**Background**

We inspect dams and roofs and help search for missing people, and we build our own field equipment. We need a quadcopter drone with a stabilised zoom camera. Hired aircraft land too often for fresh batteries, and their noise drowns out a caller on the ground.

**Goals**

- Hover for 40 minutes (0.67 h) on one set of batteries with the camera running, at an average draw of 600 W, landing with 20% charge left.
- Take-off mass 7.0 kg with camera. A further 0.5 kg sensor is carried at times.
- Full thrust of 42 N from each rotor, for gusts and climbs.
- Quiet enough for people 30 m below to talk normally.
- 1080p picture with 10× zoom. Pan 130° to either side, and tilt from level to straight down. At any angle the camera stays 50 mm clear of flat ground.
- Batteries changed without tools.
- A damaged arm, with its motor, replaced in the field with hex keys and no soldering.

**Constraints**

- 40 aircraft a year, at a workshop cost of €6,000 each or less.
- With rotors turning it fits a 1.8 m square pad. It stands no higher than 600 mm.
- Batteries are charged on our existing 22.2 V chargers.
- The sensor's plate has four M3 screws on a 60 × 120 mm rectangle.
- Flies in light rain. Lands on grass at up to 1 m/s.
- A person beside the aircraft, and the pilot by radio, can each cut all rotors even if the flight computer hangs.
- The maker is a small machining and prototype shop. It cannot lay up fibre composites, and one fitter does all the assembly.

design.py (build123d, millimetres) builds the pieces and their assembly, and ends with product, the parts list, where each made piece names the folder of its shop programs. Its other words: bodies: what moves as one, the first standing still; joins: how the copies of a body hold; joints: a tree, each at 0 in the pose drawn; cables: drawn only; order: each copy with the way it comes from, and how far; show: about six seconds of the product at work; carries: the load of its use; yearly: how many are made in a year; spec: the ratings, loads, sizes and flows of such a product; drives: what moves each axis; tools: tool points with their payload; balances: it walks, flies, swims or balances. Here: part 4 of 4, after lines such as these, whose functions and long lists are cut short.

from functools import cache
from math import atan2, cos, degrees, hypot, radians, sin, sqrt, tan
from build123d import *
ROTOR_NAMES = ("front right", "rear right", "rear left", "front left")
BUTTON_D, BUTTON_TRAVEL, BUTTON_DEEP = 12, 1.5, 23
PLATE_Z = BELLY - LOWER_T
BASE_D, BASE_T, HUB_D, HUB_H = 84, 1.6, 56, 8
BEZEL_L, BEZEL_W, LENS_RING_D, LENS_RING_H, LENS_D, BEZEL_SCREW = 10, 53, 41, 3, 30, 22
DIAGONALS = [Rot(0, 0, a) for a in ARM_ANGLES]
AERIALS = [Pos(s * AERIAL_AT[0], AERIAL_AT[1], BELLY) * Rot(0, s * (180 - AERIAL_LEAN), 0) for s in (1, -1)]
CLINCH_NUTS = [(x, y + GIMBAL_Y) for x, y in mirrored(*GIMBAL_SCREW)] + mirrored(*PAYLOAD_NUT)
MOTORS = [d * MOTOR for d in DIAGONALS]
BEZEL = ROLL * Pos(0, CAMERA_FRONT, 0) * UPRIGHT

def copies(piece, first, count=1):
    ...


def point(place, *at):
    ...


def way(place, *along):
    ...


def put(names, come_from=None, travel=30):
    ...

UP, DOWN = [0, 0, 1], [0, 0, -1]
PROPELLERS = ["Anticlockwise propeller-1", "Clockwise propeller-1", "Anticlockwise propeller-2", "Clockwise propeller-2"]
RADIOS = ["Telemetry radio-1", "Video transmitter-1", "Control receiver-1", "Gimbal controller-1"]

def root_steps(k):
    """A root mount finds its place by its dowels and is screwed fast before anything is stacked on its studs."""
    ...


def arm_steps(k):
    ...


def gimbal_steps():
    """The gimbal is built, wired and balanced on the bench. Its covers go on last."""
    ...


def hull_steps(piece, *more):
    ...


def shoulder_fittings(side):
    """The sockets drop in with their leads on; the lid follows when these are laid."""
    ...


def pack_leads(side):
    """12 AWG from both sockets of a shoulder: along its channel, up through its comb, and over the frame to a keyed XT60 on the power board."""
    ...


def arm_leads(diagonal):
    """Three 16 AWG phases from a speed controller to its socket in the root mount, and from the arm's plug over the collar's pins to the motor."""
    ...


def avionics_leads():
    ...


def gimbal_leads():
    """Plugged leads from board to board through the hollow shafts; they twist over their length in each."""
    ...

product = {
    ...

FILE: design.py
    # besides the camera, a further load is screwed to four clinch nuts in the belly
    "tools": [{"on": "Lower plate-1", "at": [0, 0, PLATE_Z], "payload_kg": 0.5}, {"on": "Camera bezel-1", "at": point(BEZEL, 0, 0, BEZEL_L), "payload_kg": 0}],
    "balances": True,

    # Rails, all from the power board, which is varnished:
    #   22.2 V bus from four packs, 29 A in hover and 75 A at peak (19 A a pack, 12 AWG, XT60). Each pack has its own ideal diode, so that none charges another,
    #     sized for the whole peak, and its own voltage reading, so that a flat or unseated one is seen before take-off
    #   22.2 V drive rail, from the bus through the main switch and the shunts, to four 40 A speed controllers (19 A each at peak, 14 AWG, XT30)
    #   12 V gimbal, 4 A, from the drive rail behind its own fuse, by a 5 A plug and 20 AWG: three motors of 1 A, camera and controller, 3.4 A at peak
    #   12 V video, 2 A, from the bus behind its own fuse, to the video transmitter alone (0.35 A)
    #   5 V A and 5 V B, 2 A each, from the bus and each behind its own fuse, to the flight controller's two inputs; these leads also carry the readings
    # Rotor motors: each from its speed controller by three 16 AWG phases and an MT60 pair in the arm's root. The controllers take their signal from the
    #   flight controller, and let the propellers slow by their own drag, as the diodes take no current back.
    # Gimbal motors and encoders: each from its own drive board; a 24 AWG pair and a signal bundle chain gimbal controller, yaw, roll and pitch boards and the camera.
    #   The IMU on the camera block reports through that bundle, and the controller closes its three loops on it.
    # Satellite receiver, compass, control receiver and telemetry radio: 5 V and data from the flight controller.
    # Links: control 2.4 GHz by two aerials under the tail, telemetry 868 MHz and video 5.8 GHz by the whips, all through coaxial leads.
    # Stop: the main switch (MOSFETs) is on only while the button behind the tail is latched in and the control receiver's isolated contact closes the kill line
    #   to ground; the contact keeps its state if the link is lost. Opening either, or a broken lead, cuts all seven drives without the flight controller.
    #   No brakes, no fans.
    "cables": [*pack_leads(1), *pack_leads(-1), *[lead for d in DIAGONALS for lead in arm_leads(d)], *avionics_leads(), *gimbal_leads()],
    "order": [
        put("Lower plate-1"), put(copies("Clinch nut", 1, len(CLINCH_NUTS)), UP), *[step for k in range(4) for step in root_steps(k)],
        put(copies("Frame spacer", 1, 8), UP, 45), put(copies("Frame brace", 1, 4), UP), put(copies("Brace screw", 1, 8), DOWN),
        put(copies("Board standoff", 1, 4), UP), put(copies("Board screw", 1, 4), DOWN),
        put("Upper plate-1", UP), put(copies("Frame nut", 1, 16), UP), put(copies("Brace screw", 9, 4), UP),

        hull_steps("Hull end-1"), hull_steps("Left shoulder-1", *shoulder_fittings(0)), hull_steps("Right shoulder-1", *shoulder_fittings(1)),
        {"group": "stop rod", "steps": [put("Button holder-1"), put(["Safety button body-1", "Safety button-1"], [0, 1, 0]), put("Stop rod-1", [0, -1, 0])]},
        hull_steps("Hull tail-1", put("@stop rod", [0, 1, 0]),
                   *[put(f"Receiver aerial-{k + 1}", way(at, 0, 0, 1)) for k, at in enumerate(AERIALS)]),
        put("@hull end-1", [0, -1, 0], 80), put("@hull tail-1", [0, 1, 0], 80), put("@left shoulder-1", [1, 0, 0], 80), put("@right shoulder-1", [-1, 0, 0], 80),
        put(copies("Hull screw", 1, 20), DOWN), put(copies("Hull screw", 21, 4), UP, 50),

        # the electrics go in, and come out, through the deck with the frame shut
        *[step for k, d in enumerate(DIAGONALS) for step in ({"put": [f"Speed controller-{k + 1}"], "path": [way(d, -36, 0, 0), [0, 0, 80]]},
                                                             put([f"Controller screw-{k + 1}", f"Controller screw-{k + 5}"], DOWN))],
        put("Power board-1", UP, 70), put(copies("Board screw", 5, 4), UP, 60), put(copies("Mounting pad", 1, 8), UP, 50), put(RADIOS, UP, 50),
        put(copies("Damper ball", 1, 4), UP, 50), put("Avionics tray-1", UP), put("Flight controller-1", UP),

        *gimbal_steps(), put("@gimbal", DOWN, 40), put(copies("Gimbal screw", 1, 4), DOWN, 15),
        *[step for k in range(4) for step in arm_steps(k)],

        {"group": "heads", "steps": [put("Mast bridge-1"), put(["Satellite receiver-1", "Compass-1"], UP), put(copies("Head screw", 1, 4), DOWN)]},
        {"group": "canopy", "steps": [put("Canopy-1"), put("Canopy gasket-1", DOWN), put(copies("Mast", 1, 2), UP, 40), put("@heads", UP)]},
        put("@canopy", UP, 40), put(copies("Canopy screw", 1, 4), UP), put(["Whip antenna-1", "Video antenna-1"], UP),
        put(copies("Propeller spacer", 1, 4), UP), put(PROPELLERS, UP), put(copies("Propeller cap", 1, 4), UP), put(copies("Propeller screw", 1, 16), UP),
        put(copies("Battery pack", 1, 4), UP, 100),
    ],
    "show": [{"move": {"safety button": BUTTON_TRAVEL}, "seconds": 0.4},
             *[{"move": {**{name: 360 * turns * (-1) ** k for k, name in enumerate(ROTOR_NAMES)}, "yaw": yaw, "roll": roll, "pitch": pitch}, "seconds": 1.4, "steady": True}
               for turns, yaw, roll, pitch in ((1, -80, -6, 30), (3, 75, 15, 45), (6, 20, -25, 88), (9, 0, 0, 0))]],
    "carries": [{"on": ["Lower plate-1"], "newtons": 5}],
    "spec": {"grams": 7000,
             "volts": 22.2, "watts": 600, "run_hours": 0.67,
             "loads": [{"on": "Motor base-1", "newtons": 42, "way": UP, "at": point(MOTORS[0], 0, 0, HUB_H)}]},  # full thrust of one rotor
}
